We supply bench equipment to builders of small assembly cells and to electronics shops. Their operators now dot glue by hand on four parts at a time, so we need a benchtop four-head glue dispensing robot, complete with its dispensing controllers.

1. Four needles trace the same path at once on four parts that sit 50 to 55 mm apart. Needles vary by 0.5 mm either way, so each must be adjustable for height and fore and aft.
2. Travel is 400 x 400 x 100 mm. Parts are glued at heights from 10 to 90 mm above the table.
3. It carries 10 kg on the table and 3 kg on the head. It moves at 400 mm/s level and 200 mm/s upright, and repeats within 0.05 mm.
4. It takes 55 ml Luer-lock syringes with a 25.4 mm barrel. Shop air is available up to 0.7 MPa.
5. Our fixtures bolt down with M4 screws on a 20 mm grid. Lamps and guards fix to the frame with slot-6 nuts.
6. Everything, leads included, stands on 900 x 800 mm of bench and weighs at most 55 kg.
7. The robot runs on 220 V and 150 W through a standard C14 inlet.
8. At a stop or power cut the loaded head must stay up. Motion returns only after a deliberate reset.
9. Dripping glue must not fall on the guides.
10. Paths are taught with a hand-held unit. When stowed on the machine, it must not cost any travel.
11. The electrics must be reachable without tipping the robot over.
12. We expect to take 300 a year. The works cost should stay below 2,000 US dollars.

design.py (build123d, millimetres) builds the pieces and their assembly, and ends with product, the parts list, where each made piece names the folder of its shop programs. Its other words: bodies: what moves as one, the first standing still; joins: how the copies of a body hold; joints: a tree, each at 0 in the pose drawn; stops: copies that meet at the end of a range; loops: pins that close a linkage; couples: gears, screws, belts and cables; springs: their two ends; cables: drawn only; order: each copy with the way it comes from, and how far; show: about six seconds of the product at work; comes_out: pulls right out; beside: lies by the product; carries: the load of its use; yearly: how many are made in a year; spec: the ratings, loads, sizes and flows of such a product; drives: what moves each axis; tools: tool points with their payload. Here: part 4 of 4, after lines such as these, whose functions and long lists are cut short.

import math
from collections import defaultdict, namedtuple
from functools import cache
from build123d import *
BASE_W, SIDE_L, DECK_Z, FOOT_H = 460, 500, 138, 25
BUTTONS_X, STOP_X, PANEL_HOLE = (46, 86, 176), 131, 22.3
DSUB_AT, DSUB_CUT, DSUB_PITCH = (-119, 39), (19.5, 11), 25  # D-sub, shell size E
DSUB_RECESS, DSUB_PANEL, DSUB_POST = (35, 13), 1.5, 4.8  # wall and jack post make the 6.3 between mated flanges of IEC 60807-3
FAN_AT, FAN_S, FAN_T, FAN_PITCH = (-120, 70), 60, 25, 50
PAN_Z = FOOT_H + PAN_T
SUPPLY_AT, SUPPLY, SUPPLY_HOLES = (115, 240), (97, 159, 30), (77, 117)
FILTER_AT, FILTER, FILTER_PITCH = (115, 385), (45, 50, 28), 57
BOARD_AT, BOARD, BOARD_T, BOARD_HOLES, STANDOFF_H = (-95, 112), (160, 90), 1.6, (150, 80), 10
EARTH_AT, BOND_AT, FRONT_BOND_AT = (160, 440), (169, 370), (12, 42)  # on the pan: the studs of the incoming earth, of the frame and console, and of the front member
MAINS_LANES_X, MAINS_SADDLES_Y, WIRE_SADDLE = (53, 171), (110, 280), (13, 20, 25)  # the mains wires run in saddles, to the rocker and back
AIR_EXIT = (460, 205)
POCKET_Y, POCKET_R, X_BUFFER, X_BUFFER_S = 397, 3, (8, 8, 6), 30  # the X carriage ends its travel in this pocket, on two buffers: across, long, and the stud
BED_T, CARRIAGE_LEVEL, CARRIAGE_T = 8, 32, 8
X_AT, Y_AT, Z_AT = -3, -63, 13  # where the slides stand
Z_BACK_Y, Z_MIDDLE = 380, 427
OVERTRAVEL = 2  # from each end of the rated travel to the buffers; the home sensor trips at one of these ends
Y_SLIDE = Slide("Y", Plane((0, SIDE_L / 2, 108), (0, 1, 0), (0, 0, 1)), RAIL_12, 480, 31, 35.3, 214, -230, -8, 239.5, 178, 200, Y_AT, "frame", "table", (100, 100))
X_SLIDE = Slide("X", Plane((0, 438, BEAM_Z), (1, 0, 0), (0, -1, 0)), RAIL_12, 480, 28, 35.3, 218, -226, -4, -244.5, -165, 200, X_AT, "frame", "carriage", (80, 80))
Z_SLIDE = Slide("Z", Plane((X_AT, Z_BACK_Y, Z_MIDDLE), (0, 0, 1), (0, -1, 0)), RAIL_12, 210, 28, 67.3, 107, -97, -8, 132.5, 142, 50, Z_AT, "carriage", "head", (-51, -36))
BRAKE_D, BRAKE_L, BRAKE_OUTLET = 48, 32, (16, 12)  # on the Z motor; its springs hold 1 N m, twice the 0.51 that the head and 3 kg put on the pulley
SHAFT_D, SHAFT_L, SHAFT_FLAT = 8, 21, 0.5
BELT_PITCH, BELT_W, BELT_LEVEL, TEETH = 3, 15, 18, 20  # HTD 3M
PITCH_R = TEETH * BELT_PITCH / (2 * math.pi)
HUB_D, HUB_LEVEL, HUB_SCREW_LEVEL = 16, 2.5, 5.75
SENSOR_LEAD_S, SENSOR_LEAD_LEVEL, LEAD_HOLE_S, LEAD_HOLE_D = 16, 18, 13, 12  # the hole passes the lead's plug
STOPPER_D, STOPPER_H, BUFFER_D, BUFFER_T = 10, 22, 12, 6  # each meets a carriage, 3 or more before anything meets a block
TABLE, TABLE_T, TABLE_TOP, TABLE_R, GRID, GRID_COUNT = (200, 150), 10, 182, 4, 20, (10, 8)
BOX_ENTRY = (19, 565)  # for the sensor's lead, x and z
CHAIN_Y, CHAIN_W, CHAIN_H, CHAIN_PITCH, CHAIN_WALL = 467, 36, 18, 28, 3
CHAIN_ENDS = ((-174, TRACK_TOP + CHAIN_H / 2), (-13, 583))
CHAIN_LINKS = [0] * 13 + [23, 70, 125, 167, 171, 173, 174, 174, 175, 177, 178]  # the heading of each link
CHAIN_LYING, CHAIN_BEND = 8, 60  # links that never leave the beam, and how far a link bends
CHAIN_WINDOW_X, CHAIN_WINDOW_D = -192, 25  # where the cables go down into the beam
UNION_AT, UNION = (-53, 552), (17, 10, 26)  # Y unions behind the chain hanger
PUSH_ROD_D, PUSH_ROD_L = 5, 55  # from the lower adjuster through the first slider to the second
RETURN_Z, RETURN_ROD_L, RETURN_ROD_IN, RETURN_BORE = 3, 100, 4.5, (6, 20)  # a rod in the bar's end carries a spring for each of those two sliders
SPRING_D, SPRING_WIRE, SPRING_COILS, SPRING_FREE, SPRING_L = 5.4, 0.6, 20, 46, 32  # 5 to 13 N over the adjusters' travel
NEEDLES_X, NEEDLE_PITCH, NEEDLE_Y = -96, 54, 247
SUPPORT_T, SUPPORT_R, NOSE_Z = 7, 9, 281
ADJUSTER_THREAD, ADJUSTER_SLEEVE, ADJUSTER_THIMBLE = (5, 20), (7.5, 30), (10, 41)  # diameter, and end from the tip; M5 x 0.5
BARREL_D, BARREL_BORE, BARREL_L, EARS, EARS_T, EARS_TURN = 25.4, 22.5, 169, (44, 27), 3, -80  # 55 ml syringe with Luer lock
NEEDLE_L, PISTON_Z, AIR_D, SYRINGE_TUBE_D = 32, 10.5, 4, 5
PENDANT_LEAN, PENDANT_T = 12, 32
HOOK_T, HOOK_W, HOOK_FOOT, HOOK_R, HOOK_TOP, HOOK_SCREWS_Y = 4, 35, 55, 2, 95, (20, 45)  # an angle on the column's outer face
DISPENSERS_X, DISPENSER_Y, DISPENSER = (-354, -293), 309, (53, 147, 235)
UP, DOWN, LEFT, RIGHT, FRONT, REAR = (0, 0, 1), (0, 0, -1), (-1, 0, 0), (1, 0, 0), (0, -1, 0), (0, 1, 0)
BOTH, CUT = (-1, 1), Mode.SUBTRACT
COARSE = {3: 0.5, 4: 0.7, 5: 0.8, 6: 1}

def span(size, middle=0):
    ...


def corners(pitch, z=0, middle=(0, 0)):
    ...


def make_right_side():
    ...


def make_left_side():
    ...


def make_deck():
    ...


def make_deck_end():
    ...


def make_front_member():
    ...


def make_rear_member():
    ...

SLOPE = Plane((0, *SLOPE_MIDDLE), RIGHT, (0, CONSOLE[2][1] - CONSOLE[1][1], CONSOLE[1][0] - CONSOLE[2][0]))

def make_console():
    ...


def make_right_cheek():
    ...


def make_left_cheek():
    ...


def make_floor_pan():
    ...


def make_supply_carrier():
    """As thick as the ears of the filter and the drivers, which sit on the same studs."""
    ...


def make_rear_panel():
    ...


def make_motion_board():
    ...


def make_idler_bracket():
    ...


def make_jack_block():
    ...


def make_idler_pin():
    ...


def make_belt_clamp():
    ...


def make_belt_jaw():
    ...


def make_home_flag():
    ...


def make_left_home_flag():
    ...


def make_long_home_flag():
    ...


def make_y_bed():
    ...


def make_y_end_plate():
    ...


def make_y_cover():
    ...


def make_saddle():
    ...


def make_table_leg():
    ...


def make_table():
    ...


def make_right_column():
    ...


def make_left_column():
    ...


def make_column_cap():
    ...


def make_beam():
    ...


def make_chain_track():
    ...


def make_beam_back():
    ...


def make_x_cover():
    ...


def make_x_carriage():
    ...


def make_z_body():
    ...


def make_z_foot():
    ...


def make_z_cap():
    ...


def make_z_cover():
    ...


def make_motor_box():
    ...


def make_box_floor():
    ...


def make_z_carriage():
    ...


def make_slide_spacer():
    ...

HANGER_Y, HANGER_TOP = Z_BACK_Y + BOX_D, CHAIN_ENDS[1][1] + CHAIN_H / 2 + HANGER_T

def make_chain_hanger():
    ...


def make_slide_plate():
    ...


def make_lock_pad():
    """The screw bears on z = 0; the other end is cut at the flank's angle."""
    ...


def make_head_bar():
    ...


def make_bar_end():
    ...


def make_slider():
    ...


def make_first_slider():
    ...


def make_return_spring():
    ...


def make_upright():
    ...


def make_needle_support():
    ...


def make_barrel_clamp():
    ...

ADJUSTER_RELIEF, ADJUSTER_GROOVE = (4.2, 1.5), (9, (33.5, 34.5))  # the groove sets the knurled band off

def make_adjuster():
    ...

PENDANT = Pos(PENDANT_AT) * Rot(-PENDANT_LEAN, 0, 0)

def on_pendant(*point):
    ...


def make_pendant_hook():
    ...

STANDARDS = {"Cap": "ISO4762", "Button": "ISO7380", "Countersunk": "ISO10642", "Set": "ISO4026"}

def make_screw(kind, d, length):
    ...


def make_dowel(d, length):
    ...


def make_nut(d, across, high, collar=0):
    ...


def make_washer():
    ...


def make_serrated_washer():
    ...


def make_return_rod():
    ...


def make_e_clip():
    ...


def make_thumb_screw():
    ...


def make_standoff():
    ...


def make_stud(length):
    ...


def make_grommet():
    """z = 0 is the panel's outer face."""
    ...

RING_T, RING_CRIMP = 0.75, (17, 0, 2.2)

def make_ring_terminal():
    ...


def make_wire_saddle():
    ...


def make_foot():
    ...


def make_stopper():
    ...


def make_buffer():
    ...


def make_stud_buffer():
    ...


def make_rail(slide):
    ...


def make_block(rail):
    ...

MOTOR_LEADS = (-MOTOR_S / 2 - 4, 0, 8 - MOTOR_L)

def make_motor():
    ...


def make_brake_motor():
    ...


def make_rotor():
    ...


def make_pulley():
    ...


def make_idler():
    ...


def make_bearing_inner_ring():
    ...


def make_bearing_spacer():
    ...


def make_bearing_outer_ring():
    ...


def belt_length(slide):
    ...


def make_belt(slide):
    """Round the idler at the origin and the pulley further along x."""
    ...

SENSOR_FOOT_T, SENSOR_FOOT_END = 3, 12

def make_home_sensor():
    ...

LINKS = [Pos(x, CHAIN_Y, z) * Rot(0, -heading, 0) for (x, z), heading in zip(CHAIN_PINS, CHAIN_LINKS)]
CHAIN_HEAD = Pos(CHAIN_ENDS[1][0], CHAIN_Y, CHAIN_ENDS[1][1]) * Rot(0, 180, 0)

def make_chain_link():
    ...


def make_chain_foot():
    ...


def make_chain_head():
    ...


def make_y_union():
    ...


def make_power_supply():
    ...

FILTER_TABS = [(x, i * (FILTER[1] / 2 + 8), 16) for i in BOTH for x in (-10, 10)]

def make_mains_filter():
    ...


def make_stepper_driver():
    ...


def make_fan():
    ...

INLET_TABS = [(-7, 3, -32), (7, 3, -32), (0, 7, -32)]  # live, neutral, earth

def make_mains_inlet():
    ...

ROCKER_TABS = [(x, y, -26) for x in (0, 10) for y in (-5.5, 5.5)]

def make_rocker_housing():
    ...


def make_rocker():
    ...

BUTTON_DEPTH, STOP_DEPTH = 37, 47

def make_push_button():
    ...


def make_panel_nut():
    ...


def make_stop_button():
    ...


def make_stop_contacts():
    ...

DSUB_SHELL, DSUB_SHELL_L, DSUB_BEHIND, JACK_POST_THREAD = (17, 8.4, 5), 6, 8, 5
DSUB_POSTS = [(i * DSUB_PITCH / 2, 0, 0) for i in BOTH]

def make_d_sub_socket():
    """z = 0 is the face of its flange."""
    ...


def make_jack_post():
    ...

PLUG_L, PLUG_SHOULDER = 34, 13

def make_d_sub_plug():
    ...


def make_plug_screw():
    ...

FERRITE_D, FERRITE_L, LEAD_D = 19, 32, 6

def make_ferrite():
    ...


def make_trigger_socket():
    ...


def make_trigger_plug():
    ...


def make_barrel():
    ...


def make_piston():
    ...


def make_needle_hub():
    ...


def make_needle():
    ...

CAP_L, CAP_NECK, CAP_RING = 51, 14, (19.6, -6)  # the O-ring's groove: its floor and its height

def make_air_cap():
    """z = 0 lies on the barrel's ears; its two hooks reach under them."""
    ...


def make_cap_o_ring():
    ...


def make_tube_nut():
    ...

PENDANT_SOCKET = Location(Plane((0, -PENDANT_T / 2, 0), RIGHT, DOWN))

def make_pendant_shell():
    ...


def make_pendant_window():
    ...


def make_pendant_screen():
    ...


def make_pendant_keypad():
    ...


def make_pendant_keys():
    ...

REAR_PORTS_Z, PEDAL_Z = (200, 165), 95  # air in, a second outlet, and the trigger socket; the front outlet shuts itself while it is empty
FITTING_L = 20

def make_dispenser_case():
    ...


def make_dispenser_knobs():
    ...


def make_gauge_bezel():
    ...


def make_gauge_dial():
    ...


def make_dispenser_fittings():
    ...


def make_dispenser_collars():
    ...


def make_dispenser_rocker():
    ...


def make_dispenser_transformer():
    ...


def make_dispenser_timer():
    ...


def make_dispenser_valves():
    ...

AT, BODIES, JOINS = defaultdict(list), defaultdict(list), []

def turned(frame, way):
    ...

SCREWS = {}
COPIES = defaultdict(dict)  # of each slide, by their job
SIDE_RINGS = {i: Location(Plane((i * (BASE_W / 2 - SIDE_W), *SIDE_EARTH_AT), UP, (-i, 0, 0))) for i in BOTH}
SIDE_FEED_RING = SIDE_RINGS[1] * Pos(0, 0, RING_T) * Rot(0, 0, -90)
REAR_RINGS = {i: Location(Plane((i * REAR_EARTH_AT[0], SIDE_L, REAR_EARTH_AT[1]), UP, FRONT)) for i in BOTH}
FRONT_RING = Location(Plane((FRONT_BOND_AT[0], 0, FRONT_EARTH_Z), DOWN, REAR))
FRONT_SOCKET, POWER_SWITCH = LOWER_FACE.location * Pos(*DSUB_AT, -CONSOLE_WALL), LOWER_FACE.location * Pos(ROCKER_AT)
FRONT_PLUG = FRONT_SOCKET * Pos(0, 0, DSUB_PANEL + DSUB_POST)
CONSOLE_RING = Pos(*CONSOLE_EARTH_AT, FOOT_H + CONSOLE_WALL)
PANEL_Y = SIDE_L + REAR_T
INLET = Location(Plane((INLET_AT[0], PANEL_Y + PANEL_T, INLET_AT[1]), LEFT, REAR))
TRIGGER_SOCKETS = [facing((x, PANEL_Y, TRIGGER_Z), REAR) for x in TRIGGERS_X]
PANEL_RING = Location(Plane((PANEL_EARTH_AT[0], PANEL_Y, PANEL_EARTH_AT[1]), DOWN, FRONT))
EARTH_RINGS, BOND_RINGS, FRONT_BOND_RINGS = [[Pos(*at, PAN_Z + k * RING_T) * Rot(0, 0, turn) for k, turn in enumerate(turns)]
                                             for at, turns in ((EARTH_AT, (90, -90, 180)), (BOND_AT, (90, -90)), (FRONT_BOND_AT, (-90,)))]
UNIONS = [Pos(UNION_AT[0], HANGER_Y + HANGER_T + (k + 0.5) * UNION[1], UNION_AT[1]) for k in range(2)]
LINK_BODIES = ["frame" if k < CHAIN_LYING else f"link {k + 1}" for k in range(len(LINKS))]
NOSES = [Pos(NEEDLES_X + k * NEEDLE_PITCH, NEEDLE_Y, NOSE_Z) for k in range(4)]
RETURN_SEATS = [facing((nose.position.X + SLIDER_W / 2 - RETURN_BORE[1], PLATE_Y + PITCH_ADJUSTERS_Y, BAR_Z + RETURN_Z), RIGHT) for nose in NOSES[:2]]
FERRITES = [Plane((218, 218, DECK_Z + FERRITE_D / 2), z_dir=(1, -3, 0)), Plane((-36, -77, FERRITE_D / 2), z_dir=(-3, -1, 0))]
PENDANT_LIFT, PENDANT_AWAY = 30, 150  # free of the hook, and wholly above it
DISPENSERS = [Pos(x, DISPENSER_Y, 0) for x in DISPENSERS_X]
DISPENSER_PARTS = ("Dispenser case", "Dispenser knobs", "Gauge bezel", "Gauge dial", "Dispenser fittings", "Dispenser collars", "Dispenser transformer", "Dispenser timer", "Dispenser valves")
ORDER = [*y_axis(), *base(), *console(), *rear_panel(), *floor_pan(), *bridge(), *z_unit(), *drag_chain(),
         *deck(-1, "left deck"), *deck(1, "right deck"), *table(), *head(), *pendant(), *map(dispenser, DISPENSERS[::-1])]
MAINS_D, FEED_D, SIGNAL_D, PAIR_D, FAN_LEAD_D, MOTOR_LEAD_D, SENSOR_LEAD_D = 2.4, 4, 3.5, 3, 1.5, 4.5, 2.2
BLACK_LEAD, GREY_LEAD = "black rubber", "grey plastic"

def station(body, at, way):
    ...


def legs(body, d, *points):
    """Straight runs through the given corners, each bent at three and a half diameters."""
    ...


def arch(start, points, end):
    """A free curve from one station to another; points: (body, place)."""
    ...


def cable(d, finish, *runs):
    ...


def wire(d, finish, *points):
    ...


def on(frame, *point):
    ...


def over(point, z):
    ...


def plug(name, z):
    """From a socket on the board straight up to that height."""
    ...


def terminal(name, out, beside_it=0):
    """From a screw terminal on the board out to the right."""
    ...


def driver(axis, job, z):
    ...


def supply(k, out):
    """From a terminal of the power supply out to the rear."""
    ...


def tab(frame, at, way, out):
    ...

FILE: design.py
def mains():
    can, live, neutral, earth = Pos(*FILTER_AT, PAN_Z), "brown plastic", "blue plastic", "#9cb828 plastic"
    (out_n, out_l), (back_n, back_l) = [span(5, x) for x in MAINS_LANES_X]
    return [wire(MAINS_D, live, *tab(INLET, INLET_TABS[0], DOWN, 14), *tab(can, FILTER_TABS[3], REAR, 16)[::-1]),
            wire(MAINS_D, neutral, *tab(INLET, INLET_TABS[1], DOWN, 14), *tab(can, FILTER_TABS[2], REAR, 16)[::-1]),
            wire(MAINS_D, live, *tab(can, FILTER_TABS[1], FRONT, 15), (out_l, 337, 43), (out_l, 40, 46), *tab(POWER_SWITCH, ROCKER_TABS[1], DOWN, 45)[::-1]),
            wire(MAINS_D, neutral, *tab(can, FILTER_TABS[0], FRONT, 10), (out_n, 342, 43), (out_n, 32, 40), *tab(POWER_SWITCH, ROCKER_TABS[0], DOWN, 35)[::-1]),
            wire(MAINS_D, live, *tab(POWER_SWITCH, ROCKER_TABS[3], DOWN, 40), (back_l, 45, 47), (back_l, 330, 47), *supply(6, 16)[::-1]),
            wire(MAINS_D, neutral, *tab(POWER_SWITCH, ROCKER_TABS[2], DOWN, 32), (back_n, 38, 41), (back_n, 336, 41), *supply(5, 22)[::-1]),
            wire(MAINS_D, earth, *tab(INLET, INLET_TABS[2], DOWN, 14), (160, 476, 72), *tab(EARTH_RINGS[0], RING_CRIMP, RIGHT, 19)[::-1]),
            wire(MAINS_D, earth, *tab(EARTH_RINGS[1], RING_CRIMP, RIGHT, 65), *supply(4, 28)[::-1]),
            wire(MAINS_D, earth, *tab(PANEL_RING, RING_CRIMP, RIGHT, 14), *tab(EARTH_RINGS[2], RING_CRIMP, RIGHT, 48)[::-1]),
            wire(MAINS_D, earth, *tab(SIDE_FEED_RING, RING_CRIMP, RIGHT, 14), (BOND_AT[0], 420, 50), *tab(BOND_RINGS[0], RING_CRIMP, RIGHT, 12)[::-1]),
            wire(MAINS_D, earth, *tab(CONSOLE_RING, RING_CRIMP, RIGHT, 17), (102, 12, 30), *tab(BOND_RINGS[1], RING_CRIMP, RIGHT, 335)[::-1]),
            *[wire(MAINS_D, earth, *tab(REAR_RINGS[i], RING_CRIMP, RIGHT, 14), *tab(SIDE_RINGS[i], RING_CRIMP, RIGHT, 34)[::-1]) for i in BOTH],
            wire(MAINS_D, earth, *tab(FRONT_RING, RING_CRIMP, RIGHT, 15), on(FRONT_BOND_RINGS[0], RING_CRIMP))]


def low_voltage():
    wires = [wire(MAINS_D, finish, *supply(k, 13), over(supply(k, 13)[1], 66), (40 + 3 * k, 150, 66), *terminal("supply", 32 + 3 * k, side)[::-1])
             for k, side, finish in ((0, 2.5, "red plastic"), (2, -2.5, "black plastic"))]
    for k, axis in enumerate("XZY"):
        z, out = 72 + 5 * k, terminal(axis, 26 - 5 * k)
        wires += [wire(FEED_D, BLACK_LEAD, *out, over(out[1], z), *driver(axis, "supply", z)[::-1]),
                  wire(SIGNAL_D, GREY_LEAD, *plug(f"{axis} step", z - 4), *driver(axis, "signal", z - 4)[::-1])]
    for k, (name, x) in enumerate(zip(("purge", "reset", "start"), BUTTONS_X)):
        z = 72 - 4 * k
        wires.append(wire(PAIR_D, GREY_LEAD, *tab(SLOPE.location, (x, 0, -BUTTON_DEPTH), DOWN, 30 + 6 * k), *plug(name, z)[::-1]))
    for k, f in enumerate(TRIGGER_SOCKETS):
        lane = -47 + 4 * k
        wires.append(wire(PAIR_D, GREY_LEAD, *tab(f, (0, 0, -10), DOWN, 22), (lane, 465, 58), (lane, 172, 58), *plug(f"trigger {k + 1}", 58)[::-1]))
    fan = [(FAN_AT[0] + 27, PANEL_Y - FAN_T, FAN_AT[1] + 18), (-93, 475, 88), (-93, 450, 110), *plug("fan", 110)[::-1]]
    return wires + [wire(SIGNAL_D, GREY_LEAD, *tab(SLOPE.location, (STOP_X, 0, -STOP_DEPTH), DOWN, 12), (110, 50, 77), *plug("stop", 78)[::-1]),
                    wire(SIGNAL_D, GREY_LEAD, *tab(FRONT_SOCKET, (0, 0, -DSUB_BEHIND), DOWN, 50), (DSUB_AT[0], 45, 66), *plug("pendant", 66)[::-1]),
                    *[wire(FAN_LEAD_D, finish, *[Vector(p) + (i, 0, 0) for p in fan]) for i, finish in zip(BOTH, ("red plastic", "black plastic"))]]


def motor_lead(slide):
    return on(slide.frame.location * Pos(slide.motor, 0, 0), MOTOR_LEADS)


def to_sensor(slide, behind):
    """From that far behind the bed through its hole to the home sensor."""
    a, hole = slide.sensor, slide.lead
    past_wheel = [] if slide is Z_SLIDE else [(slide.motor + 8 if a > 0 else slide.idler - 4, SENSOR_LEAD_S, SENSOR_LEAD_LEVEL)]
    start = a + math.copysign(2.2, hole - a)
    return [on(slide.frame.location, p) for p in ((hole, SENSOR_LEAD_S, -behind), (hole, SENSOR_LEAD_S, SENSOR_LEAD_LEVEL), *past_wheel,
                                                  (start, SENSOR_FOOT_END - 1, SENSOR_LEAD_LEVEL), (start, SENSOR_FOOT_END - 1, BED_T + 2))]


def through_duct(hand, y, z, x, top):
    """From inside the base through a side and up its column into the beam."""
    return (hand * 150, y, z), (hand * x, y, z), (hand * x, *top)


def up_chain(y):
    return [station(body, on(f, CHAIN_PITCH / 2, y - CHAIN_Y, 0), turned(f, RIGHT)) for body, f in list(zip(LINK_BODIES, LINKS))[CHAIN_LYING - 1:-1]]


def into_chain(y, z):
    return (CHAIN_WINDOW_X - 3, y, z), (CHAIN_WINDOW_X - 3, y, CHAIN_ENDS[0][1]), (CHAIN_ENDS[0][0] + CHAIN_PITCH / 2, y, CHAIN_ENDS[0][1])


def out_of_chain(d, y, *points):
    return legs("carriage", d, on(LINKS[-1], CHAIN_PITCH / 2, y - CHAIN_Y, 0), *points)


CHAIN_LANES = {"air": (459, 463.5), "sensor": 467, "brake": 470.5, "motor": 475}


def to_brake_motor(d, job, start, duct):
    """Up the left column, along the chain, and down to the outlet on the brake."""
    y, high = CHAIN_LANES[job], CHAIN_ENDS[1][1] - 2.5
    outlet = Vector(X_AT - BRAKE_OUTLET[0] / 2, y, Z_MIDDLE + Z_SLIDE.motor)
    bend = outlet - (27, 0, 0)
    return cable(d, BLACK_LEAD, legs("frame", d, *start, *through_duct(-1, *duct), *into_chain(y, 440)), up_chain(y), out_of_chain(d, y, over(bend, high), bend, outlet))


def axes():
    x_lead, y_lead, high = motor_lead(X_SLIDE), motor_lead(Y_SLIDE), CHAIN_ENDS[1][1]
    lane, entry = CHAIN_LANES["sensor"], Vector(X_AT + BOX_ENTRY[0], HANGER_Y, BOX_ENTRY[1] + 1)
    return [wire(MOTOR_LEAD_D, BLACK_LEAD, *driver("Y", "motor", 82), (-30, 390, 82), y_lead + (0, -28, 0), y_lead),
            wire(SENSOR_LEAD_D, GREY_LEAD, *plug("Y home", 96), *to_sensor(Y_SLIDE, 12)),
            wire(MOTOR_LEAD_D, BLACK_LEAD, *driver("X", "motor", 88), *through_duct(1, 440, 84, 238.5, (466, 402)), (150, 466, 402), x_lead + (-32, 0, 0), x_lead),
            wire(SENSOR_LEAD_D, GREY_LEAD, *plug("X home", 101), (-5, 400, 101), *through_duct(1, 447, 88, 243, (460, 402)), (X_SLIDE.lead, 460, 402), *to_sensor(X_SLIDE, 22)),
            to_brake_motor(MOTOR_LEAD_D, "motor", driver("Z", "motor", 92), (440, 84, 238.5, (462, 412))),
            to_brake_motor(PAIR_D, "brake", [*plug("brake", 114), (-125, 420, 114)], (446, 79, 237, (457.5, 410))),
            cable(SENSOR_LEAD_D, GREY_LEAD, legs("frame", SENSOR_LEAD_D, *plug("Z home", 104), (-100, 425, 104), *through_duct(-1, 447, 88, 242.5, (463, 418)), *into_chain(lane, 450)),
                  up_chain(lane), out_of_chain(SENSOR_LEAD_D, lane, (-18, lane, high - 0.5), (-18, lane, entry.Z), entry + (0, 14, 0), entry - (0, 14, 0), *to_sensor(Z_SLIDE, 22)))]


TUBE_ARCHES = [[(-86, 250, 503), (-77, 262, 535), (-75, 283, 559), (-83, 312, 567), (-90, 350, 555)], [(-47, 252, 503), (-57, 266, 528), (-73, 290, 542), (-86, 322, 543), (-96, 358, 533)],
               [(6, 250, 504), (-8, 258, 538), (-25, 271, 561), (-56, 298, 575), (-82, 340, 567)], [(62, 248, 500), (38, 259, 562), (-24, 293, 612), (-70, 340, 586), (-96, 384, 560)]]
TUBE_SAGS = [(-82, 426, 518), (-77, 424, 511), (-88, 432, 517), (-86, 438, 510)]


def air():
    tubes, high = [], CHAIN_ENDS[1][1]
    for k, (f, union) in enumerate(zip(DISPENSERS[::-1], UNIONS)):
        port, y, hole = on(f, 0, DISPENSER[1] + FITTING_L - 5, REAR_PORTS_Z[1]), CHAIN_LANES["air"][k], (AIR_EXIT[0] - 2.3 + 4.6 * k, AIR_EXIT[1] - 1)
        top = on(union, 0, 0, UNION[2] / 2 - 9)
        tubes.append(cable(AIR_D, "clear", legs("frame", AIR_D, port, port + (0, 38, 0), (port.X + 6, 509, 222 - 22 * k), (-274, 484, 228 - 28 * k), (-268, *hole), (-238, *hole),
                                                (-238 - 5 * k, 468, 432 + 6 * k), *into_chain(y, 450 + 10 * k)),
                           up_chain(y), out_of_chain(AIR_D, y, (-20, y, high - 1), over(top, high - 1), top)))
    for k, (nose, points) in enumerate(zip(NOSES, TUBE_ARCHES)):
        branch = on(UNIONS[k // 2], (k % 2 * 2 - 1) * (UNION[0] - UNION[1] + 1) / 2, 0, 9 - UNION[2] / 2)
        low = Vector(TUBE_SAGS[k])
        tubes.append(cable(SYRINGE_TUBE_D, "#d8d9a4 plastic" if k == 1 else "clear",
                           arch(station("head", on(nose, 0, 0, BARREL_L + CAP_NECK + 5), UP),
                                [("head" if j < 3 else "carriage", p) for j, p in enumerate([*points, low + (-12, -26, 9), low])], station("carriage", branch + (0, 0, -9), UP)),
                           [station("carriage", branch, UP)]))
    return tubes


def outside():
    def sleeve_ends(f):
        return [station("frame", f.origin + f.z_dir * (i * FERRITE_L / 2), f.z_dir) for i in BOTH]

    upper, lower = map(sleeve_ends, FERRITES)
    start = station("pendant", on(PENDANT * PENDANT_SOCKET, 0, 0, PLUG_L), turned(PENDANT, DOWN))
    end = station("frame", on(FRONT_PLUG, 0, 0, PLUG_L), REAR)
    slack = [(320, 362, 72), (296, 339, 58), (269, 318, 80), (253, 303, 121), (231, 283, 142), (214, 260, 145)]
    hanging = [(240, 172, 145), (253, 135, 129), (251, 90, 75), (240, 45, 22), (205, 6, 3), (93, -24, 3), (15, -58, 5)]
    leads = [cable(LEAD_D, BLACK_LEAD, arch(start, [("frame", p) for p in slack], upper[0]), arch(upper[1], [("frame", p) for p in hanging], lower[0]),
                   arch(lower[1], [("frame", (-78, -91, 20)), ("frame", (-104, -100, 34))], end))]
    for k, (f, socket) in enumerate(zip(DISPENSERS[::-1], TRIGGER_SOCKETS)):
        pedal = on(f, 0, DISPENSER[1] + 8, PEDAL_Z)
        leads.append(wire(FEED_D, BLACK_LEAD, *tab(socket, (0, 0, 33), UP, 22 + 12 * k), (-140, 585 + 10 * k, 2), (pedal.X + 20, 550 + 10 * k, 2), pedal + (0, 36, 0), pedal))
    return leads


# Supply rails
#   220 V, 1.7 A   inlet with its T2.5 A fuse -> filter -> rocker (both poles) -> power supply
#   earth          inlet -> stud on the pan -> power supply and rear panel; second stud -> console and right side -> rear member -> left side; third stud -> front member
#                  the decks by serrated washers; the Y bed, columns and beam by their screwed joints; all seats are masked from the coats
#   24 V, 6.5 A    power supply -> board, "supply" terminal and two fuses
#   24 V, 5.4 A    6.3 A fuse -> soft-start MOSFET -> relay -> terminals X, Y and Z -> the three drivers, and the two triggers
#   24 V, 0.5 A    1 A fuse -> fan, home sensors, step-down converter, and through the stop button the coils of relay and brake
#   5 V, 0.5 A     the board's step-down converter -> pendant, the drivers' inputs, and the 3.3 V regulator of the processor
# Stop: one contact drops the relay and the brake, the other turns the MOSFET off and tells the processor. The MOSFET stays off until "reset" is pressed.
# Loads and inputs
#   X, Y, Z motor, 2.8 A   a DM542 each (4.2 A peak), 4 x 0.5 mm2: Y in the base, X up the right column, Z up the left column and along the drag chain
#   Z brake, 0.21 A        socket "brake", beside the Z motor's lead; the processor lifts it only while the drivers have 21 V or more
#   step and direction     sockets "X step", "Y step" and "Z step" -> the drivers' signal terminals
#   home sensors           sockets "X home", "Y home" and "Z home", opto-isolated; each lead runs beside its motor's
#   stop button, buttons   sockets "stop" (both contacts), "start", "reset" and "purge"; fan: socket "fan"
#   pendant                socket "pendant" (RS-232 and 5 V) -> D-sub in the console -> the pendant's lead
#   dispensers             sockets "trigger 1" and "trigger 2" -> GX12 in the rear panel -> pedal sockets; each has its own mains inlet
# Air, 0.7 MPa at most: each dispenser -> left column -> drag chain -> Y union -> two syringes
# Mains cords and the shop's air hoses end at the inlets and are left out
# Plugs: JST XA with 2, 3 and 4 ways for "reset", "brake" and "stop", PH for "fan", XH for the others; no socket with 24 V takes another kind of lead
# Leads end in keyed plugs on the board and are tied to both end links of the chain; the plugs and ties are not drawn
CABLES = [*mains(), *low_voltage(), *axes(), *air(), *outside()]


def copies(name, piece):
    return [spot * piece for spot in AT[name]]


if __name__ == "__main__":
    assembly = Compound(children=[
        *copies("Y bed", make_y_bed()),  # Y bed
        *copies("Y block", make_block(Y_SLIDE.rail)),  # Y block
        *copies("Y rail", make_rail(Y_SLIDE)),  # Y rail
        *copies("Home sensor", make_home_sensor()),  # Home sensor
        *copies("Motor", make_motor()),  # Motor
        *copies("Rotor", make_rotor()),  # Rotor
        *copies("Brake motor", make_brake_motor()),  # Brake motor
        *copies("Brake motor rotor", make_rotor()),  # Brake motor rotor
        *copies("Pulley", make_pulley()),  # Pulley
        *copies("Idler bracket", make_idler_bracket()),  # Idler bracket
        *copies("Idler pin", make_idler_pin()),  # Idler pin
        *copies("Washer", make_washer()),  # Washer
        *copies("Jack block", make_jack_block()),  # Jack block
        *copies("Idler", make_idler()),  # Idler
        *copies("Bearing outer ring", make_bearing_outer_ring()),  # Bearing outer ring
        *copies("Bearing inner ring", make_bearing_inner_ring()),  # Bearing inner ring
        *copies("Bearing spacer", make_bearing_spacer()),  # Bearing spacer
        *copies("E-clip", make_e_clip()),  # E-clip
        *copies("Long belt", make_belt(X_SLIDE)),  # Long belt
        *copies("Belt clamp", make_belt_clamp()),  # Belt clamp
        *copies("Belt jaw", make_belt_jaw()),  # Belt jaw
        *copies("Saddle", make_saddle()),  # Saddle
        *copies("Home flag", make_home_flag()),  # Home flag
        *copies("Y cover", make_y_cover()),  # Y cover
        *copies("Buffer", make_buffer()),  # Buffer
        *copies("Y end plate", make_y_end_plate()),  # Y end plate
        *copies("Deck", make_deck()),  # Deck
        *copies("Deck end", make_deck_end()),  # Deck end
        *copies("Serrated washer", make_serrated_washer()),  # Serrated washer
        *copies("Left side", make_left_side()),  # Left side
        *copies("Right side", make_right_side()),  # Right side
        *copies("Ring terminal", make_ring_terminal()),  # Ring terminal
        *copies("Front member", make_front_member()),  # Front member
        *copies("Rear member", make_rear_member()),  # Rear member
        *copies("Console", make_console()),  # Console
        *copies("Stop button", make_stop_button()),  # Stop button
        *copies("Earth stud", make_stud(12)),  # Earth stud
        *copies("Lock nut M4", make_nut(4, 7, 3.2, 1.8)),  # Lock nut M4
        *copies("Push button", make_push_button()),  # Push button
        *copies("Panel nut", make_panel_nut()),  # Panel nut
        *copies("Stop contacts", make_stop_contacts()),  # Stop contacts
        *copies("Rocker housing", make_rocker_housing()),  # Rocker housing
        *copies("Rocker", make_rocker()),  # Rocker
        *copies("D-sub socket", make_d_sub_socket()),  # D-sub socket
        *copies("Jack post", make_jack_post()),  # Jack post
        *copies("Left cheek", make_left_cheek()),  # Left cheek
        *copies("Right cheek", make_right_cheek()),  # Right cheek
        *copies("Rear panel", make_rear_panel()),  # Rear panel
        *copies("Fan", make_fan()),  # Fan
        *copies("Mains inlet", make_mains_inlet()),  # Mains inlet
        *copies("Trigger socket", make_trigger_socket()),  # Trigger socket
        *copies("Trigger nut", make_nut(12, 14, 2)),  # Trigger nut
        *copies("Trigger plug", make_trigger_plug()),  # Trigger plug
        *copies("Floor pan", make_floor_pan()),  # Floor pan
        *copies("Standoff", make_standoff()),  # Standoff
        *copies("Mounting stud", make_stud(10)),  # Mounting stud
        *copies("Wire saddle", make_wire_saddle()),  # Wire saddle
        *copies("Supply carrier", make_supply_carrier()),  # Supply carrier
        *copies("Power supply", make_power_supply()),  # Power supply
        *copies("Mains filter", make_mains_filter()),  # Mains filter
        *copies("Stepper driver", make_stepper_driver()),  # Stepper driver
        *copies("Motion board", make_motion_board()),  # Motion board
        *copies("Foot", make_foot()),  # Foot
        *copies("Table leg", make_table_leg()),  # Table leg
        *copies("Table", make_table()),  # Table
        *copies("Dowel 6x16", make_dowel(6, 16)),  # Dowel 6x16
        *copies("Left column", make_left_column()),  # Left column
        *copies("Right column", make_right_column()),  # Right column
        *copies("Grommet", make_grommet()),  # Grommet
        *copies("Beam", make_beam()),  # Beam
        *copies("X block", make_block(X_SLIDE.rail)),  # X block
        *copies("X rail", make_rail(X_SLIDE)),  # X rail
        *copies("Stopper", make_stopper()),  # Stopper
        *copies("X carriage", make_x_carriage()),  # X carriage
        *copies("Left home flag", make_left_home_flag()),  # Left home flag
        *copies("Stud buffer", make_stud_buffer()),  # Stud buffer
        *copies("Chain track", make_chain_track()),  # Chain track
        *copies("Column cap", make_column_cap()),  # Column cap
        *copies("X cover", make_x_cover()),  # X cover
        *copies("Beam back", make_beam_back()),  # Beam back
        *copies("Dowel 4x10", make_dowel(4, 10)),  # Dowel 4x10
        *copies("Z body", make_z_body()),  # Z body
        *copies("Z block", make_block(Z_SLIDE.rail)),  # Z block
        *copies("Z rail", make_rail(Z_SLIDE)),  # Z rail
        *copies("Z belt", make_belt(Z_SLIDE)),  # Z belt
        *copies("Z carriage", make_z_carriage()),  # Z carriage
        *copies("Long home flag", make_long_home_flag()),  # Long home flag
        *copies("Motor box", make_motor_box()),  # Motor box
        *copies("Box floor", make_box_floor()),  # Box floor
        *copies("Z cap", make_z_cap()),  # Z cap
        *copies("Z foot", make_z_foot()),  # Z foot
        *copies("Z cover", make_z_cover()),  # Z cover
        *copies("Chain hanger", make_chain_hanger()),  # Chain hanger
        *copies("Y union", make_y_union()),  # Y union
        *copies("Lock nut M3", make_nut(3, 5.5, 2.4, 1.6)),  # Lock nut M3
        *copies("Chain link", make_chain_link()),  # Chain link
        *copies("Chain foot", make_chain_foot()),  # Chain foot
        *copies("Chain head", make_chain_head()),  # Chain head
        *copies("Slide spacer", make_slide_spacer()),  # Slide spacer
        *copies("Slide plate", make_slide_plate()),  # Slide plate
        *copies("Head bar", make_head_bar()),  # Head bar
        *copies("First slider", make_first_slider()),  # First slider
        *copies("Upright", make_upright()),  # Upright
        *copies("Needle support", make_needle_support()),  # Needle support
        *copies("Barrel clamp", make_barrel_clamp()),  # Barrel clamp
        *copies("Adjuster", make_adjuster()),  # Adjuster
        *copies("Slider", make_slider()),  # Slider
        *copies("Push rod", make_dowel(PUSH_ROD_D, PUSH_ROD_L)),  # Push rod
        *copies("Lock pad", make_lock_pad()),  # Lock pad
        *copies("Return rod", make_return_rod()),  # Return rod
        *copies("Return spring", make_return_spring()),  # Return spring
        *copies("Bar end", make_bar_end()),  # Bar end
        *copies("Barrel", make_barrel()),  # Barrel
        *copies("Air cap", make_air_cap()),  # Air cap
        *copies("Piston", make_piston()),  # Piston
        *copies("Needle hub", make_needle_hub()),  # Needle hub

        *copies("Needle", make_needle()),  # Needle
        *copies("Cap O-ring", make_cap_o_ring()),  # Cap O-ring
        *copies("Tube nut", make_tube_nut()),  # Tube nut
        *copies("Thumb screw", make_thumb_screw()),  # Thumb screw
        *copies("Black tube nut", make_tube_nut()),  # Black tube nut
        *copies("Pendant shell", make_pendant_shell()),  # Pendant shell
        *copies("Pendant window", make_pendant_window()),  # Pendant window
        *copies("Pendant screen", make_pendant_screen()),  # Pendant screen
        *copies("Pendant keypad", make_pendant_keypad()),  # Pendant keypad
        *copies("Pendant keys", make_pendant_keys()),  # Pendant keys
        *copies("Pendant hook", make_pendant_hook()),  # Pendant hook
        *copies("D-sub plug", make_d_sub_plug()),  # D-sub plug
        *copies("Plug screw", make_plug_screw()),  # Plug screw
        *copies("Ferrite", make_ferrite()),  # Ferrite
        *copies("Mode rocker", make_dispenser_rocker()),  # Mode rocker
        *copies("Power rocker", make_dispenser_rocker()),  # Power rocker
        *copies("Dispenser case", make_dispenser_case()),  # Dispenser case
        *copies("Dispenser knobs", make_dispenser_knobs()),  # Dispenser knobs
        *copies("Gauge bezel", make_gauge_bezel()),  # Gauge bezel
        *copies("Gauge dial", make_gauge_dial()),  # Gauge dial
        *copies("Dispenser fittings", make_dispenser_fittings()),  # Dispenser fittings
        *copies("Dispenser collars", make_dispenser_collars()),  # Dispenser collars
        *copies("Dispenser transformer", make_dispenser_transformer()),  # Dispenser transformer
        *copies("Dispenser timer", make_dispenser_timer()),  # Dispenser timer
        *copies("Dispenser valves", make_dispenser_valves()),  # Dispenser valves
        *copies("Button screw M3x4", make_screw("Button", 3, 4)),  # Button screw M3x4
        *copies("Button screw M3x6", make_screw("Button", 3, 6)),  # Button screw M3x6
        *copies("Button screw M3x8", make_screw("Button", 3, 8)),  # Button screw M3x8
        *copies("Button screw M3x10", make_screw("Button", 3, 10)),  # Button screw M3x10
        *copies("Button screw M3x12", make_screw("Button", 3, 12)),  # Button screw M3x12
        *copies("Button screw M3x16", make_screw("Button", 3, 16)),  # Button screw M3x16
        *copies("Button screw M3x30", make_screw("Button", 3, 30)),  # Button screw M3x30
        *copies("Button screw M4x8", make_screw("Button", 4, 8)),  # Button screw M4x8
        *copies("Button screw M4x10", make_screw("Button", 4, 10)),  # Button screw M4x10
        *copies("Button screw M4x12", make_screw("Button", 4, 12)),  # Button screw M4x12
        *copies("Button screw M4x16", make_screw("Button", 4, 16)),  # Button screw M4x16
        *copies("Button screw M4x30", make_screw("Button", 4, 30)),  # Button screw M4x30
        *copies("Button screw M4x40", make_screw("Button", 4, 40)),  # Button screw M4x40
        *copies("Cap screw M3x5", make_screw("Cap", 3, 5)),  # Cap screw M3x5
        *copies("Cap screw M3x8", make_screw("Cap", 3, 8)),  # Cap screw M3x8
        *copies("Cap screw M3x10", make_screw("Cap", 3, 10)),  # Cap screw M3x10
        *copies("Cap screw M3x12", make_screw("Cap", 3, 12)),  # Cap screw M3x12
        *copies("Cap screw M4x12", make_screw("Cap", 4, 12)),  # Cap screw M4x12
        *copies("Cap screw M4x16", make_screw("Cap", 4, 16)),  # Cap screw M4x16
        *copies("Cap screw M5x12", make_screw("Cap", 5, 12)),  # Cap screw M5x12
        *copies("Cap screw M5x35", make_screw("Cap", 5, 35)),  # Cap screw M5x35
        *copies("Cap screw M6x16", make_screw("Cap", 6, 16)),  # Cap screw M6x16
        *copies("Cap screw M6x25", make_screw("Cap", 6, 25)),  # Cap screw M6x25
        *copies("Countersunk screw M3x8", make_screw("Countersunk", 3, 8)),  # Countersunk screw M3x8
        *copies("Countersunk screw M3x12", make_screw("Countersunk", 3, 12)),  # Countersunk screw M3x12
        *copies("Countersunk screw M4x16", make_screw("Countersunk", 4, 16)),  # Countersunk screw M4x16
        *copies("Countersunk screw M5x20", make_screw("Countersunk", 5, 20)),  # Countersunk screw M5x20
        *copies("Countersunk screw M5x25", make_screw("Countersunk", 5, 25)),  # Countersunk screw M5x25
        *copies("Countersunk screw M5x30", make_screw("Countersunk", 5, 30)),  # Countersunk screw M5x30
        *copies("Countersunk screw M5x35", make_screw("Countersunk", 5, 35)),  # Countersunk screw M5x35
        *copies("Set screw M3x6", make_screw("Set", 3, 6)),  # Set screw M3x6
        *copies("Set screw M3x10", make_screw("Set", 3, 10)),  # Set screw M3x10
        *copies("Set screw M4x4", make_screw("Set", 4, 4)),  # Set screw M4x4
        *copies("Set screw M4x8", make_screw("Set", 4, 8)),  # Set screw M4x8
        *copies("Set screw M4x20", make_screw("Set", 4, 20)),  # Set screw M4x20
    ])

SILVER, GOLD, BLACK = "#b9bfbc anodised aluminium", "#a88d45 anodised aluminium", "black plastic"
PROFILE, PLATE_STOCK, SHEET, STEEL, TURNED = "aluminium 6063-T6", "aluminium 6061-T6", "aluminium 5052-H32", "steel DC01", "stainless steel 303"


def made(material, finish, *names, **more):
    return {name: {"folder": name.lower().replace(" ", "_"), "material": material, "finish": finish, **more} for name in names}


def bought(sold_as, material, finish, grams, **more):
    return {"bought": sold_as, "material": material, "finish": finish, "grams": grams, **more}


def threads(d, at, along, length, male=False, pitch=None):
    return [{"male": male, "d": d, "pitch": pitch or COARSE[d], "from": tuple(p), "to": tuple(Vector(p) + Vector(along) * length)} for p in at]


ORIGIN = [(0, 0, 0)]
MOTOR_NAME, CHAIN_NAME = "NEMA 23 stepper motor, 56 x 56, D shaft 8, 1.2 N m, 2.8 A", "drag chain 13 x 30 inside, pitch 28, R 28, with end links"
BRAKE_MOTOR_NAME = "NEMA 23 stepper motor, 56 x 56, D shaft 8, 1.2 N m, 2.8 A, with power-off brake 1 N m, 24 V 5 W"
PENDANT_NAME, DISPENSER_NAME = "teach pendant with LCD, keypad and card slot, 5 V 1 W, RS-232", "timer dispenser 982, 220 V 12 W, 0.7 MPa, with suck-back and a rear outlet"
STOP_NAME, ROCKER_NAME = "emergency stop button 22 mm, 31 mm head, twist release, 2 NC", "mains rocker switch KCD4, lit, 2-pole, 16 A, 250 V"
CAP_NAME, NEEDLE_NAME = "syringe air cap 30/55 ml with O-ring and tube nut", "dispensing needle 21 G, Luer lock"
PIECES = {
    **made(PROFILE, SILVER, "Left side", "Right side", "Deck", "Console", "Y bed", "Y cover", "Left column", "Right column", "Beam", "X cover", "Z body", "Motor box"),
    **made(PLATE_STOCK, SILVER, "Front member", "Rear member", "Left cheek", "Right cheek", "Y end plate", "Saddle", "Table leg", "Table", "X carriage", "Z carriage", "Z cap", "Z foot",
           "Slide spacer", "Slide plate", "Idler bracket", "Belt clamp", "Belt jaw", "Jack block", "Deck end"),
    **made(SHEET, SILVER, "Column cap", "Beam back", "Z cover", "Box floor", "Chain track", "Supply carrier"),
    **made("mild steel S235", "zinc steel", "Chain hanger", "Pendant hook"),
    **made(STEEL, "light grey paint", "Floor pan", "Rear panel"),
    **made(STEEL, "zinc steel", "Home flag", "Long home flag", "Left home flag"),
    **made(PROFILE, GOLD, "Head bar"),
    **made(PLATE_STOCK, GOLD, "Bar end", "First slider", "Slider", "Upright", "Needle support", "Barrel clamp"),
    **made(TURNED, "stainless steel", "Idler pin"),
    **made("brass C360", "brass", "Lock pad"),
    **made(TURNED, "stainless steel", "Adjuster", threads=threads(5, ORIGIN, UP, ADJUSTER_THREAD[1] - ADJUSTER_RELIEF[1], True, 0.5)),
    **made("stainless steel 304", "stainless steel", "Return spring"),
    **made("FR4", "green plastic", "Motion board"),
    **{piece: {"bought": f"{STANDARDS[kind]} M{d}x{length}", "finish": "stainless steel" if kind == "Button" else "blackened steel"} for piece, (kind, d, length) in SCREWS.items()},
    "Dowel 6x16": {"bought": "ISO2338 6x16"}, "Dowel 4x10": {"bought": "ISO2338 4x10"}, "Push rod": {"bought": f"ISO2338 {PUSH_ROD_D}x{PUSH_ROD_L}"},
    "Lock nut M3": {"bought": "ISO10511 M3"}, "Lock nut M4": {"bought": "ISO10511 M4"}, "E-clip": {"bought": "DIN6799 3.2"},
    "Washer": {"bought": "ISO7089 M4"}, "Return rod": {"bought": f"ROD M3x{RETURN_ROD_L}"},
    "Serrated washer": bought("serrated lock washer DIN 6798 A 4.3", "spring steel", "zinc steel", 0.2),
    "Wire saddle": bought("self-adhesive wire saddle, 10 x 22 inside", "PA6", "white plastic", 1),
    "Standoff": {"bought": f"STANDOFF M3x{STANDOFF_H}"}, "Earth stud": {"bought": "STUD M4x12"}, "Mounting stud": {"bought": "STUD M4x10"},
    "Grommet": bought("rubber grommet for a 16 mm hole, 16 x 12, 2 mm panel", "rubber", "black rubber", 1.4, flexible=True),
    "Bearing inner ring": {"bought": "BEARING 685"}, "Bearing outer ring": {"bought": "BEARING 685"},
    "Bearing spacer": bought("spacer sleeve 5.1 x 6.8 x 8", "steel", "ground steel", 1),
    "Ring terminal": bought("insulated ring terminal RV1.25-4", "copper", "red plastic", 1),
    "Thumb screw": bought("knurled thumb screw M4 x 10, with collar, head 16 x 9.5", "steel", "blackened steel", 8, threads=threads(4, ORIGIN, DOWN, 10, True)),
    "Foot": bought("rubber foot 38 x 25, screw hole M6, 36 kg", "rubber", "black rubber", 28),
    "Stopper": bought("polyurethane stopper 10 x 22 on a steel sleeve, for M4", "TPU", "black rubber", 4),
    "Stud buffer": bought("rubber buffer 8 x 8 with an M3 stud", "rubber", "black rubber", 1, threads=threads(3, ORIGIN, DOWN, X_BUFFER[2], True)),
    "Buffer": bought("rubber buffer 12 x 6 with a tapped M4 insert", "rubber", "black rubber", 2, threads=threads(4, ORIGIN, UP, BUFFER_T - 1)),
    **{f"{s.name} {part}": bought(f"profile rail miniature {s.rail.w}, {s.rail_l} long, with two carriages", "bearing steel", "ground steel", grams, **more) for s in (X_SLIDE, Y_SLIDE, Z_SLIDE)
       for part, grams, more in (("rail", round(s.rail_l * 0.65), {}),
                                 ("block", 34, {"threads": threads(3, corners(s.rail.holes, s.rail.height), DOWN, s.rail.deep)}))},
    "Motor": bought(MOTOR_NAME, "laminated steel", "black paint", 520), "Rotor": bought(MOTOR_NAME, "steel", "ground steel", 180),
    "Brake motor": bought(BRAKE_MOTOR_NAME, "laminated steel", "black paint", 830), "Brake motor rotor": bought(BRAKE_MOTOR_NAME, "steel", "ground steel", 200),
    "Pulley": bought("timing pulley HTD 3M, 20 teeth, 15 mm belt, bore 8", "aluminium 6061", "aluminium", 12,
                     threads=[t for way in (RIGHT, REAR) for t in threads(4, [Vector(way) * (SHAFT_D / 2) + (0, 0, HUB_SCREW_LEVEL)], way, (HUB_D - SHAFT_D) / 2)]),
    "Idler": bought("toothed idler HTD 3M, 20 teeth, 15 mm belt, for two 685 bearings", "aluminium 6061", "aluminium", 8),
    "Long belt": bought(f"timing belt HTD 3M, 15 wide, endless, {belt_length(X_SLIDE)} long", "rubber", "black rubber", 36, flexible=True),
    "Z belt": bought(f"timing belt HTD 3M, 15 wide, endless, {belt_length(Z_SLIDE)} long", "rubber", "black rubber", 17, flexible=True),
    "Home sensor": bought("slotted photo sensor, 5 mm slot, 24 V NPN, with lead", "PBT", BLACK, 4),
    "Chain link": bought(CHAIN_NAME, "PA6", BLACK, 5), "Chain foot": bought(CHAIN_NAME, "PA6", BLACK, 4),
    "Chain head": bought(CHAIN_NAME, "PA6", BLACK, 8),
    "Y union": bought("push-in Y union for air tube, 10 bar", "PBT", BLACK, 6),
    "Power supply": bought("switching power supply LRS-150-24, 220 V in, 24 V 6.5 A out, 150 W", "aluminium", "aluminium", 480, threads=threads(3, corners(SUPPLY_HOLES), UP, 2.5)),
    "Mains filter": bought("mains filter 250 V 3 A, potted in a plastic case", "PBT", "grey plastic", 90),
    "Stepper driver": bought("microstepping driver DM542, 20 to 50 V, 4.2 A peak", "aluminium", "black paint", 280),
    "Fan": bought("axial fan 60 x 60 x 25, 24 V 2 W, 38 m3/h", "PBT", BLACK, 64),
    "Mains inlet": bought("IEC appliance inlet C14, 10 A, with fuse, snap-in, 2 mm panel", "PA6", BLACK, 17),
    "Rocker housing": bought(ROCKER_NAME, "PA6", BLACK, 12), "Rocker": bought(ROCKER_NAME, "PC", "#a01818 plastic", 3),
    "Push button": bought("panel push button 22 mm, momentary, flush, 5 A", "stainless steel 304", "stainless steel", 34, threads=threads(22, ORIGIN, DOWN, 16, True, 1)),
    "Panel nut": bought("panel ring nut M22 x 1", "brass", "nickel", 5, threads=threads(22, ORIGIN, UP, 4, pitch=1)),
    "Stop button": bought(STOP_NAME, "PA6", "#d02a14 plastic", 23, threads=threads(22, ORIGIN, DOWN, 13, True, 1)), "Stop contacts": bought(STOP_NAME, "PA6", "grey plastic", 28),
    "D-sub socket": bought("D-sub panel socket, 9 pins, with M3 inserts", "steel", "zinc steel", 8, threads=threads(3, DSUB_POSTS, DOWN, 3)),
    "Jack post": bought("D-sub jack post M3", "brass", "nickel", 1, threads=threads(3, ORIGIN, DOWN, JACK_POST_THREAD, True) + threads(3, [(0, 0, DSUB_POST)], DOWN, 4)),
    "D-sub plug": bought("moulded D-sub plug, 9 pins, on the pendant's lead", "PVC", "#1c2a8c plastic", 22),
    "Plug screw": bought("D-sub thumb screw M3", "steel", "#1c2a8c plastic", 2, threads=threads(3, [(0, 0, -PLUG_SHOULDER + 1)], DOWN, 4, True)),
    "Ferrite": bought("moulded ferrite sleeve 19 x 32 on the pendant's lead", "ferrite", BLACK, 25),
    "Trigger socket": bought("GX12 panel socket, 2 pins, 5 A", "zinc", "nickel", 6, threads=threads(12, ORIGIN, UP, 9.5, True, 1)),
    "Trigger nut": bought("panel nut M12 x 1", "brass", "nickel", 1, threads=threads(12, ORIGIN, UP, 2, pitch=1)),
    "Trigger plug": bought("GX12 cable plug, 2 pins, 5 A", "zinc", "nickel", 11, threads=threads(12, [(0, 0, 5)], UP, 4.5, pitch=1)),
    "Barrel": bought("syringe barrel 55 ml, Luer lock", "PP", "#c3c4ba frosted plastic", 19), "Piston": bought("syringe piston 30/55 ml", "HDPE", "white plastic", 2),
    "Needle hub": bought(NEEDLE_NAME, "PP", "#4a3a55 plastic", 0.3), "Needle": bought(NEEDLE_NAME, "stainless steel 304", "stainless steel", 0.05),
    "Air cap": bought(CAP_NAME, "acetal (POM)", "#1f7a35 plastic", 12, threads=threads(7, [(0, 0, CAP_NECK - 3)], UP, 8, True, 0.75)),
    "Cap O-ring": bought("O-ring 19.6 x 1.8", "rubber NBR", "black rubber", 0.2),
    **{piece: bought("tube nut M7 x 0.75", "acetal (POM)", finish, 1, threads=threads(7, ORIGIN, UP, 5, pitch=0.75)) for piece, finish in (("Tube nut", "#1f7a35 plastic"), ("Black tube nut", BLACK))},
    "Pendant shell": bought(PENDANT_NAME, "ABS", "#c9cba6 plastic", 290, threads=threads(3, [(x, -PENDANT_T / 2, 0) for x, _, _ in DSUB_POSTS], UP, 4)),
    "Pendant window": bought(PENDANT_NAME, "acrylic", "#40292a plastic", 8), "Pendant screen": bought(PENDANT_NAME, "glass", "#283238 plastic", 40),
    "Pendant keypad": bought(PENDANT_NAME, "PC", "#c8d0ca plastic", 3), "Pendant keys": bought(PENDANT_NAME, "PC", "#6aa6cc plastic", 16),
    **{piece: bought(DISPENSER_NAME, material, finish, grams) for piece, (material, finish, grams) in zip((*DISPENSER_PARTS, "Mode rocker", "Power rocker"), (
        ("steel", "black paint", 1400), ("ABS", BLACK, 40), ("steel", "chrome", 20), ("aluminium", "white paint", 5), ("brass", "brass", 55), ("acetal (POM)", "#2f45b0 plastic", 3),
        ("laminated steel", "zinc steel", 620), ("FR4", "green plastic", 90), ("zinc", "aluminium", 660), ("PC", "#1f9a50 plastic", 2), ("PC", "#c02418 plastic", 2)))},
}

SLIDES = (X_SLIDE, Y_SLIDE, Z_SLIDE)
DEGREES_A_MM = 360 / (TEETH * BELT_PITCH)
RATED_N, PEAK_N = round(0.6e3 / PITCH_R), round(1.2e3 / PITCH_R)  # at half of the motor's holding torque, and at all of it


def ends(slide):
    return [i * (slide.reach + OVERTRAVEL) - slide.at for i in BOTH]


def joints(slide):
    f, name = slide.frame, slide.name
    return [{"name": name, "type": "slide", "on": slide.base, "moves": slide.body, "at": tuple(f.from_local_coords((slide.at, 0, CARRIAGE_LEVEL))), "axis": tuple(f.x_dir),
             "range": ends(slide)},
            *[{"name": f"{name} {wheel}", "type": "hinge", "on": slide.base, "moves": f"{name} {wheel}", "at": tuple(f.from_local_coords((a, 0, BELT_LEVEL))), "axis": tuple(f.z_dir)}
              for wheel, a in (("rotor", slide.motor), ("idler", slide.idler))]]


def chain_bend(k):
    headings = [0, *CHAIN_LINKS, *[180] * 9]
    return headings[k + 1] - headings[k]


def chain_hinge(k):
    bent = chain_bend(k)
    return {"name": LINK_BODIES[k], "type": "hinge", "on": LINK_BODIES[k - 1], "moves": LINK_BODIES[k], "at": tuple(LINKS[k].position), "axis": FRONT, "range": [-bent, CHAIN_BEND - bent], "limp": True}


def stops(slide):
    own = COPIES[slide.name]
    return [{"joint": slide.name, "at": at, "between": [*own["carriage"], stopper]} for at, stopper in zip(ends(slide), own["stoppers"][::2])]


def couples(slide):
    own, name = COPIES[slide.name], slide.name
    return [{"follows": f"{name} rotor", "drive": name, "ratio": -DEGREES_A_MM, "between": own["pulley"] + own["clamp"], "belt": own["belt"][0]},
            {"follows": f"{name} idler", "drive": f"{name} rotor", "between": own["idler"] + own["pulley"], "belt": own["belt"][0]}]


def to_x(x):
    """The chain's bend rolls on by one link for two pitches of the carriage; two links of the bend find their own angle."""
    whole, part = divmod(-x / (2 * CHAIN_PITCH), 1)
    rolled = {LINK_BODIES[k]: (1 - part) * chain_bend(k + int(whole)) + part * chain_bend(k + int(whole) + 1) - chain_bend(k) for k in range(CHAIN_LYING, len(LINKS)) if k not in (13, 14)}
    return {"X": x, **rolled}


STRIDE = 2 * CHAIN_PITCH
SHOW = [*[{"move": {**to_x(-n * STRIDE), "Y": y, "Z": z}, "seconds": 0.35, "steady": True} for n, y, z in ((1, 75, 10), (2, 150, 20), (3, 225, 30), (2, 160, 20), (1, 90, 10), (0, 20, 0))],
        {"move": {"Z": -60}, "seconds": 0.6}, {"move": {"Y": 100}, "seconds": 0.8}, {"move": to_x(CHAIN_PITCH), "seconds": 0.4}, {"move": {"Y": 20}, "seconds": 0.8},
        {"move": to_x(0), "seconds": 0.4}, {"move": {"Z": 0}, "seconds": 0.5}, {"move": {"Y": 0}, "seconds": 0.4}]

product = {
    "name": "Benchtop four-head glue dispensing robot",
    "yearly": 300,
    "pieces": PIECES,
    "bodies": dict(BODIES),
    "joins": JOINS,
    "joints": [*[joint for slide in SLIDES for joint in joints(slide)], *map(chain_hinge, range(CHAIN_LYING, len(LINKS))),
               {"name": "pendant", "type": "slide", "on": "frame", "moves": "pendant", "at": tuple(on_pendant(0, 0, HOOK_TOP)), "axis": UP, "range": [0, PENDANT_AWAY], "comes_out": True}],
    "loops": [{"between": [LINK_BODIES[-1], "carriage"], "at": tuple(CHAIN_HEAD.position), "axis": FRONT}],
    "stops": [stop for slide in SLIDES for stop in stops(slide)],
    "couples": [couple for slide in SLIDES for couple in couples(slide)],
    "drives": [{"joint": slide.name, "by": COPIES[slide.name]["motor"], "rated": RATED_N, "peak": PEAK_N, "speed": speed, "brake": slide is Z_SLIDE} for slide, speed in zip(SLIDES, (400, 400, 200))],
    "tools": [{"on": "Head bar-1", "at": (NEEDLES_X + 1.5 * NEEDLE_PITCH, NEEDLE_Y, NOSE_Z - NEEDLE_L), "payload_kg": 3},
              {"on": "Table-1", "at": (0, SIDE_L / 2 + Y_AT, TABLE_TOP), "payload_kg": 10}],
    "springs": [{"copy": f"Return spring-{k + 1}", "from": ["head", tuple(seat.position)], "to": ["head", tuple(on(seat, 0, 0, SPRING_L))]} for k, seat in enumerate(RETURN_SEATS)],
    "cables": CABLES,
    "order": ORDER,
    "beside": [f"{piece}-{k}" for piece in (*DISPENSER_PARTS, "Mode rocker", "Power rocker") for k in (1, 2)],
    "carries": [{"on": ["Table-1"], "newtons": 100}],
    "show": SHOW,
    "spec": {"grams": 47900, "volts": 220, "watts": 150},
}
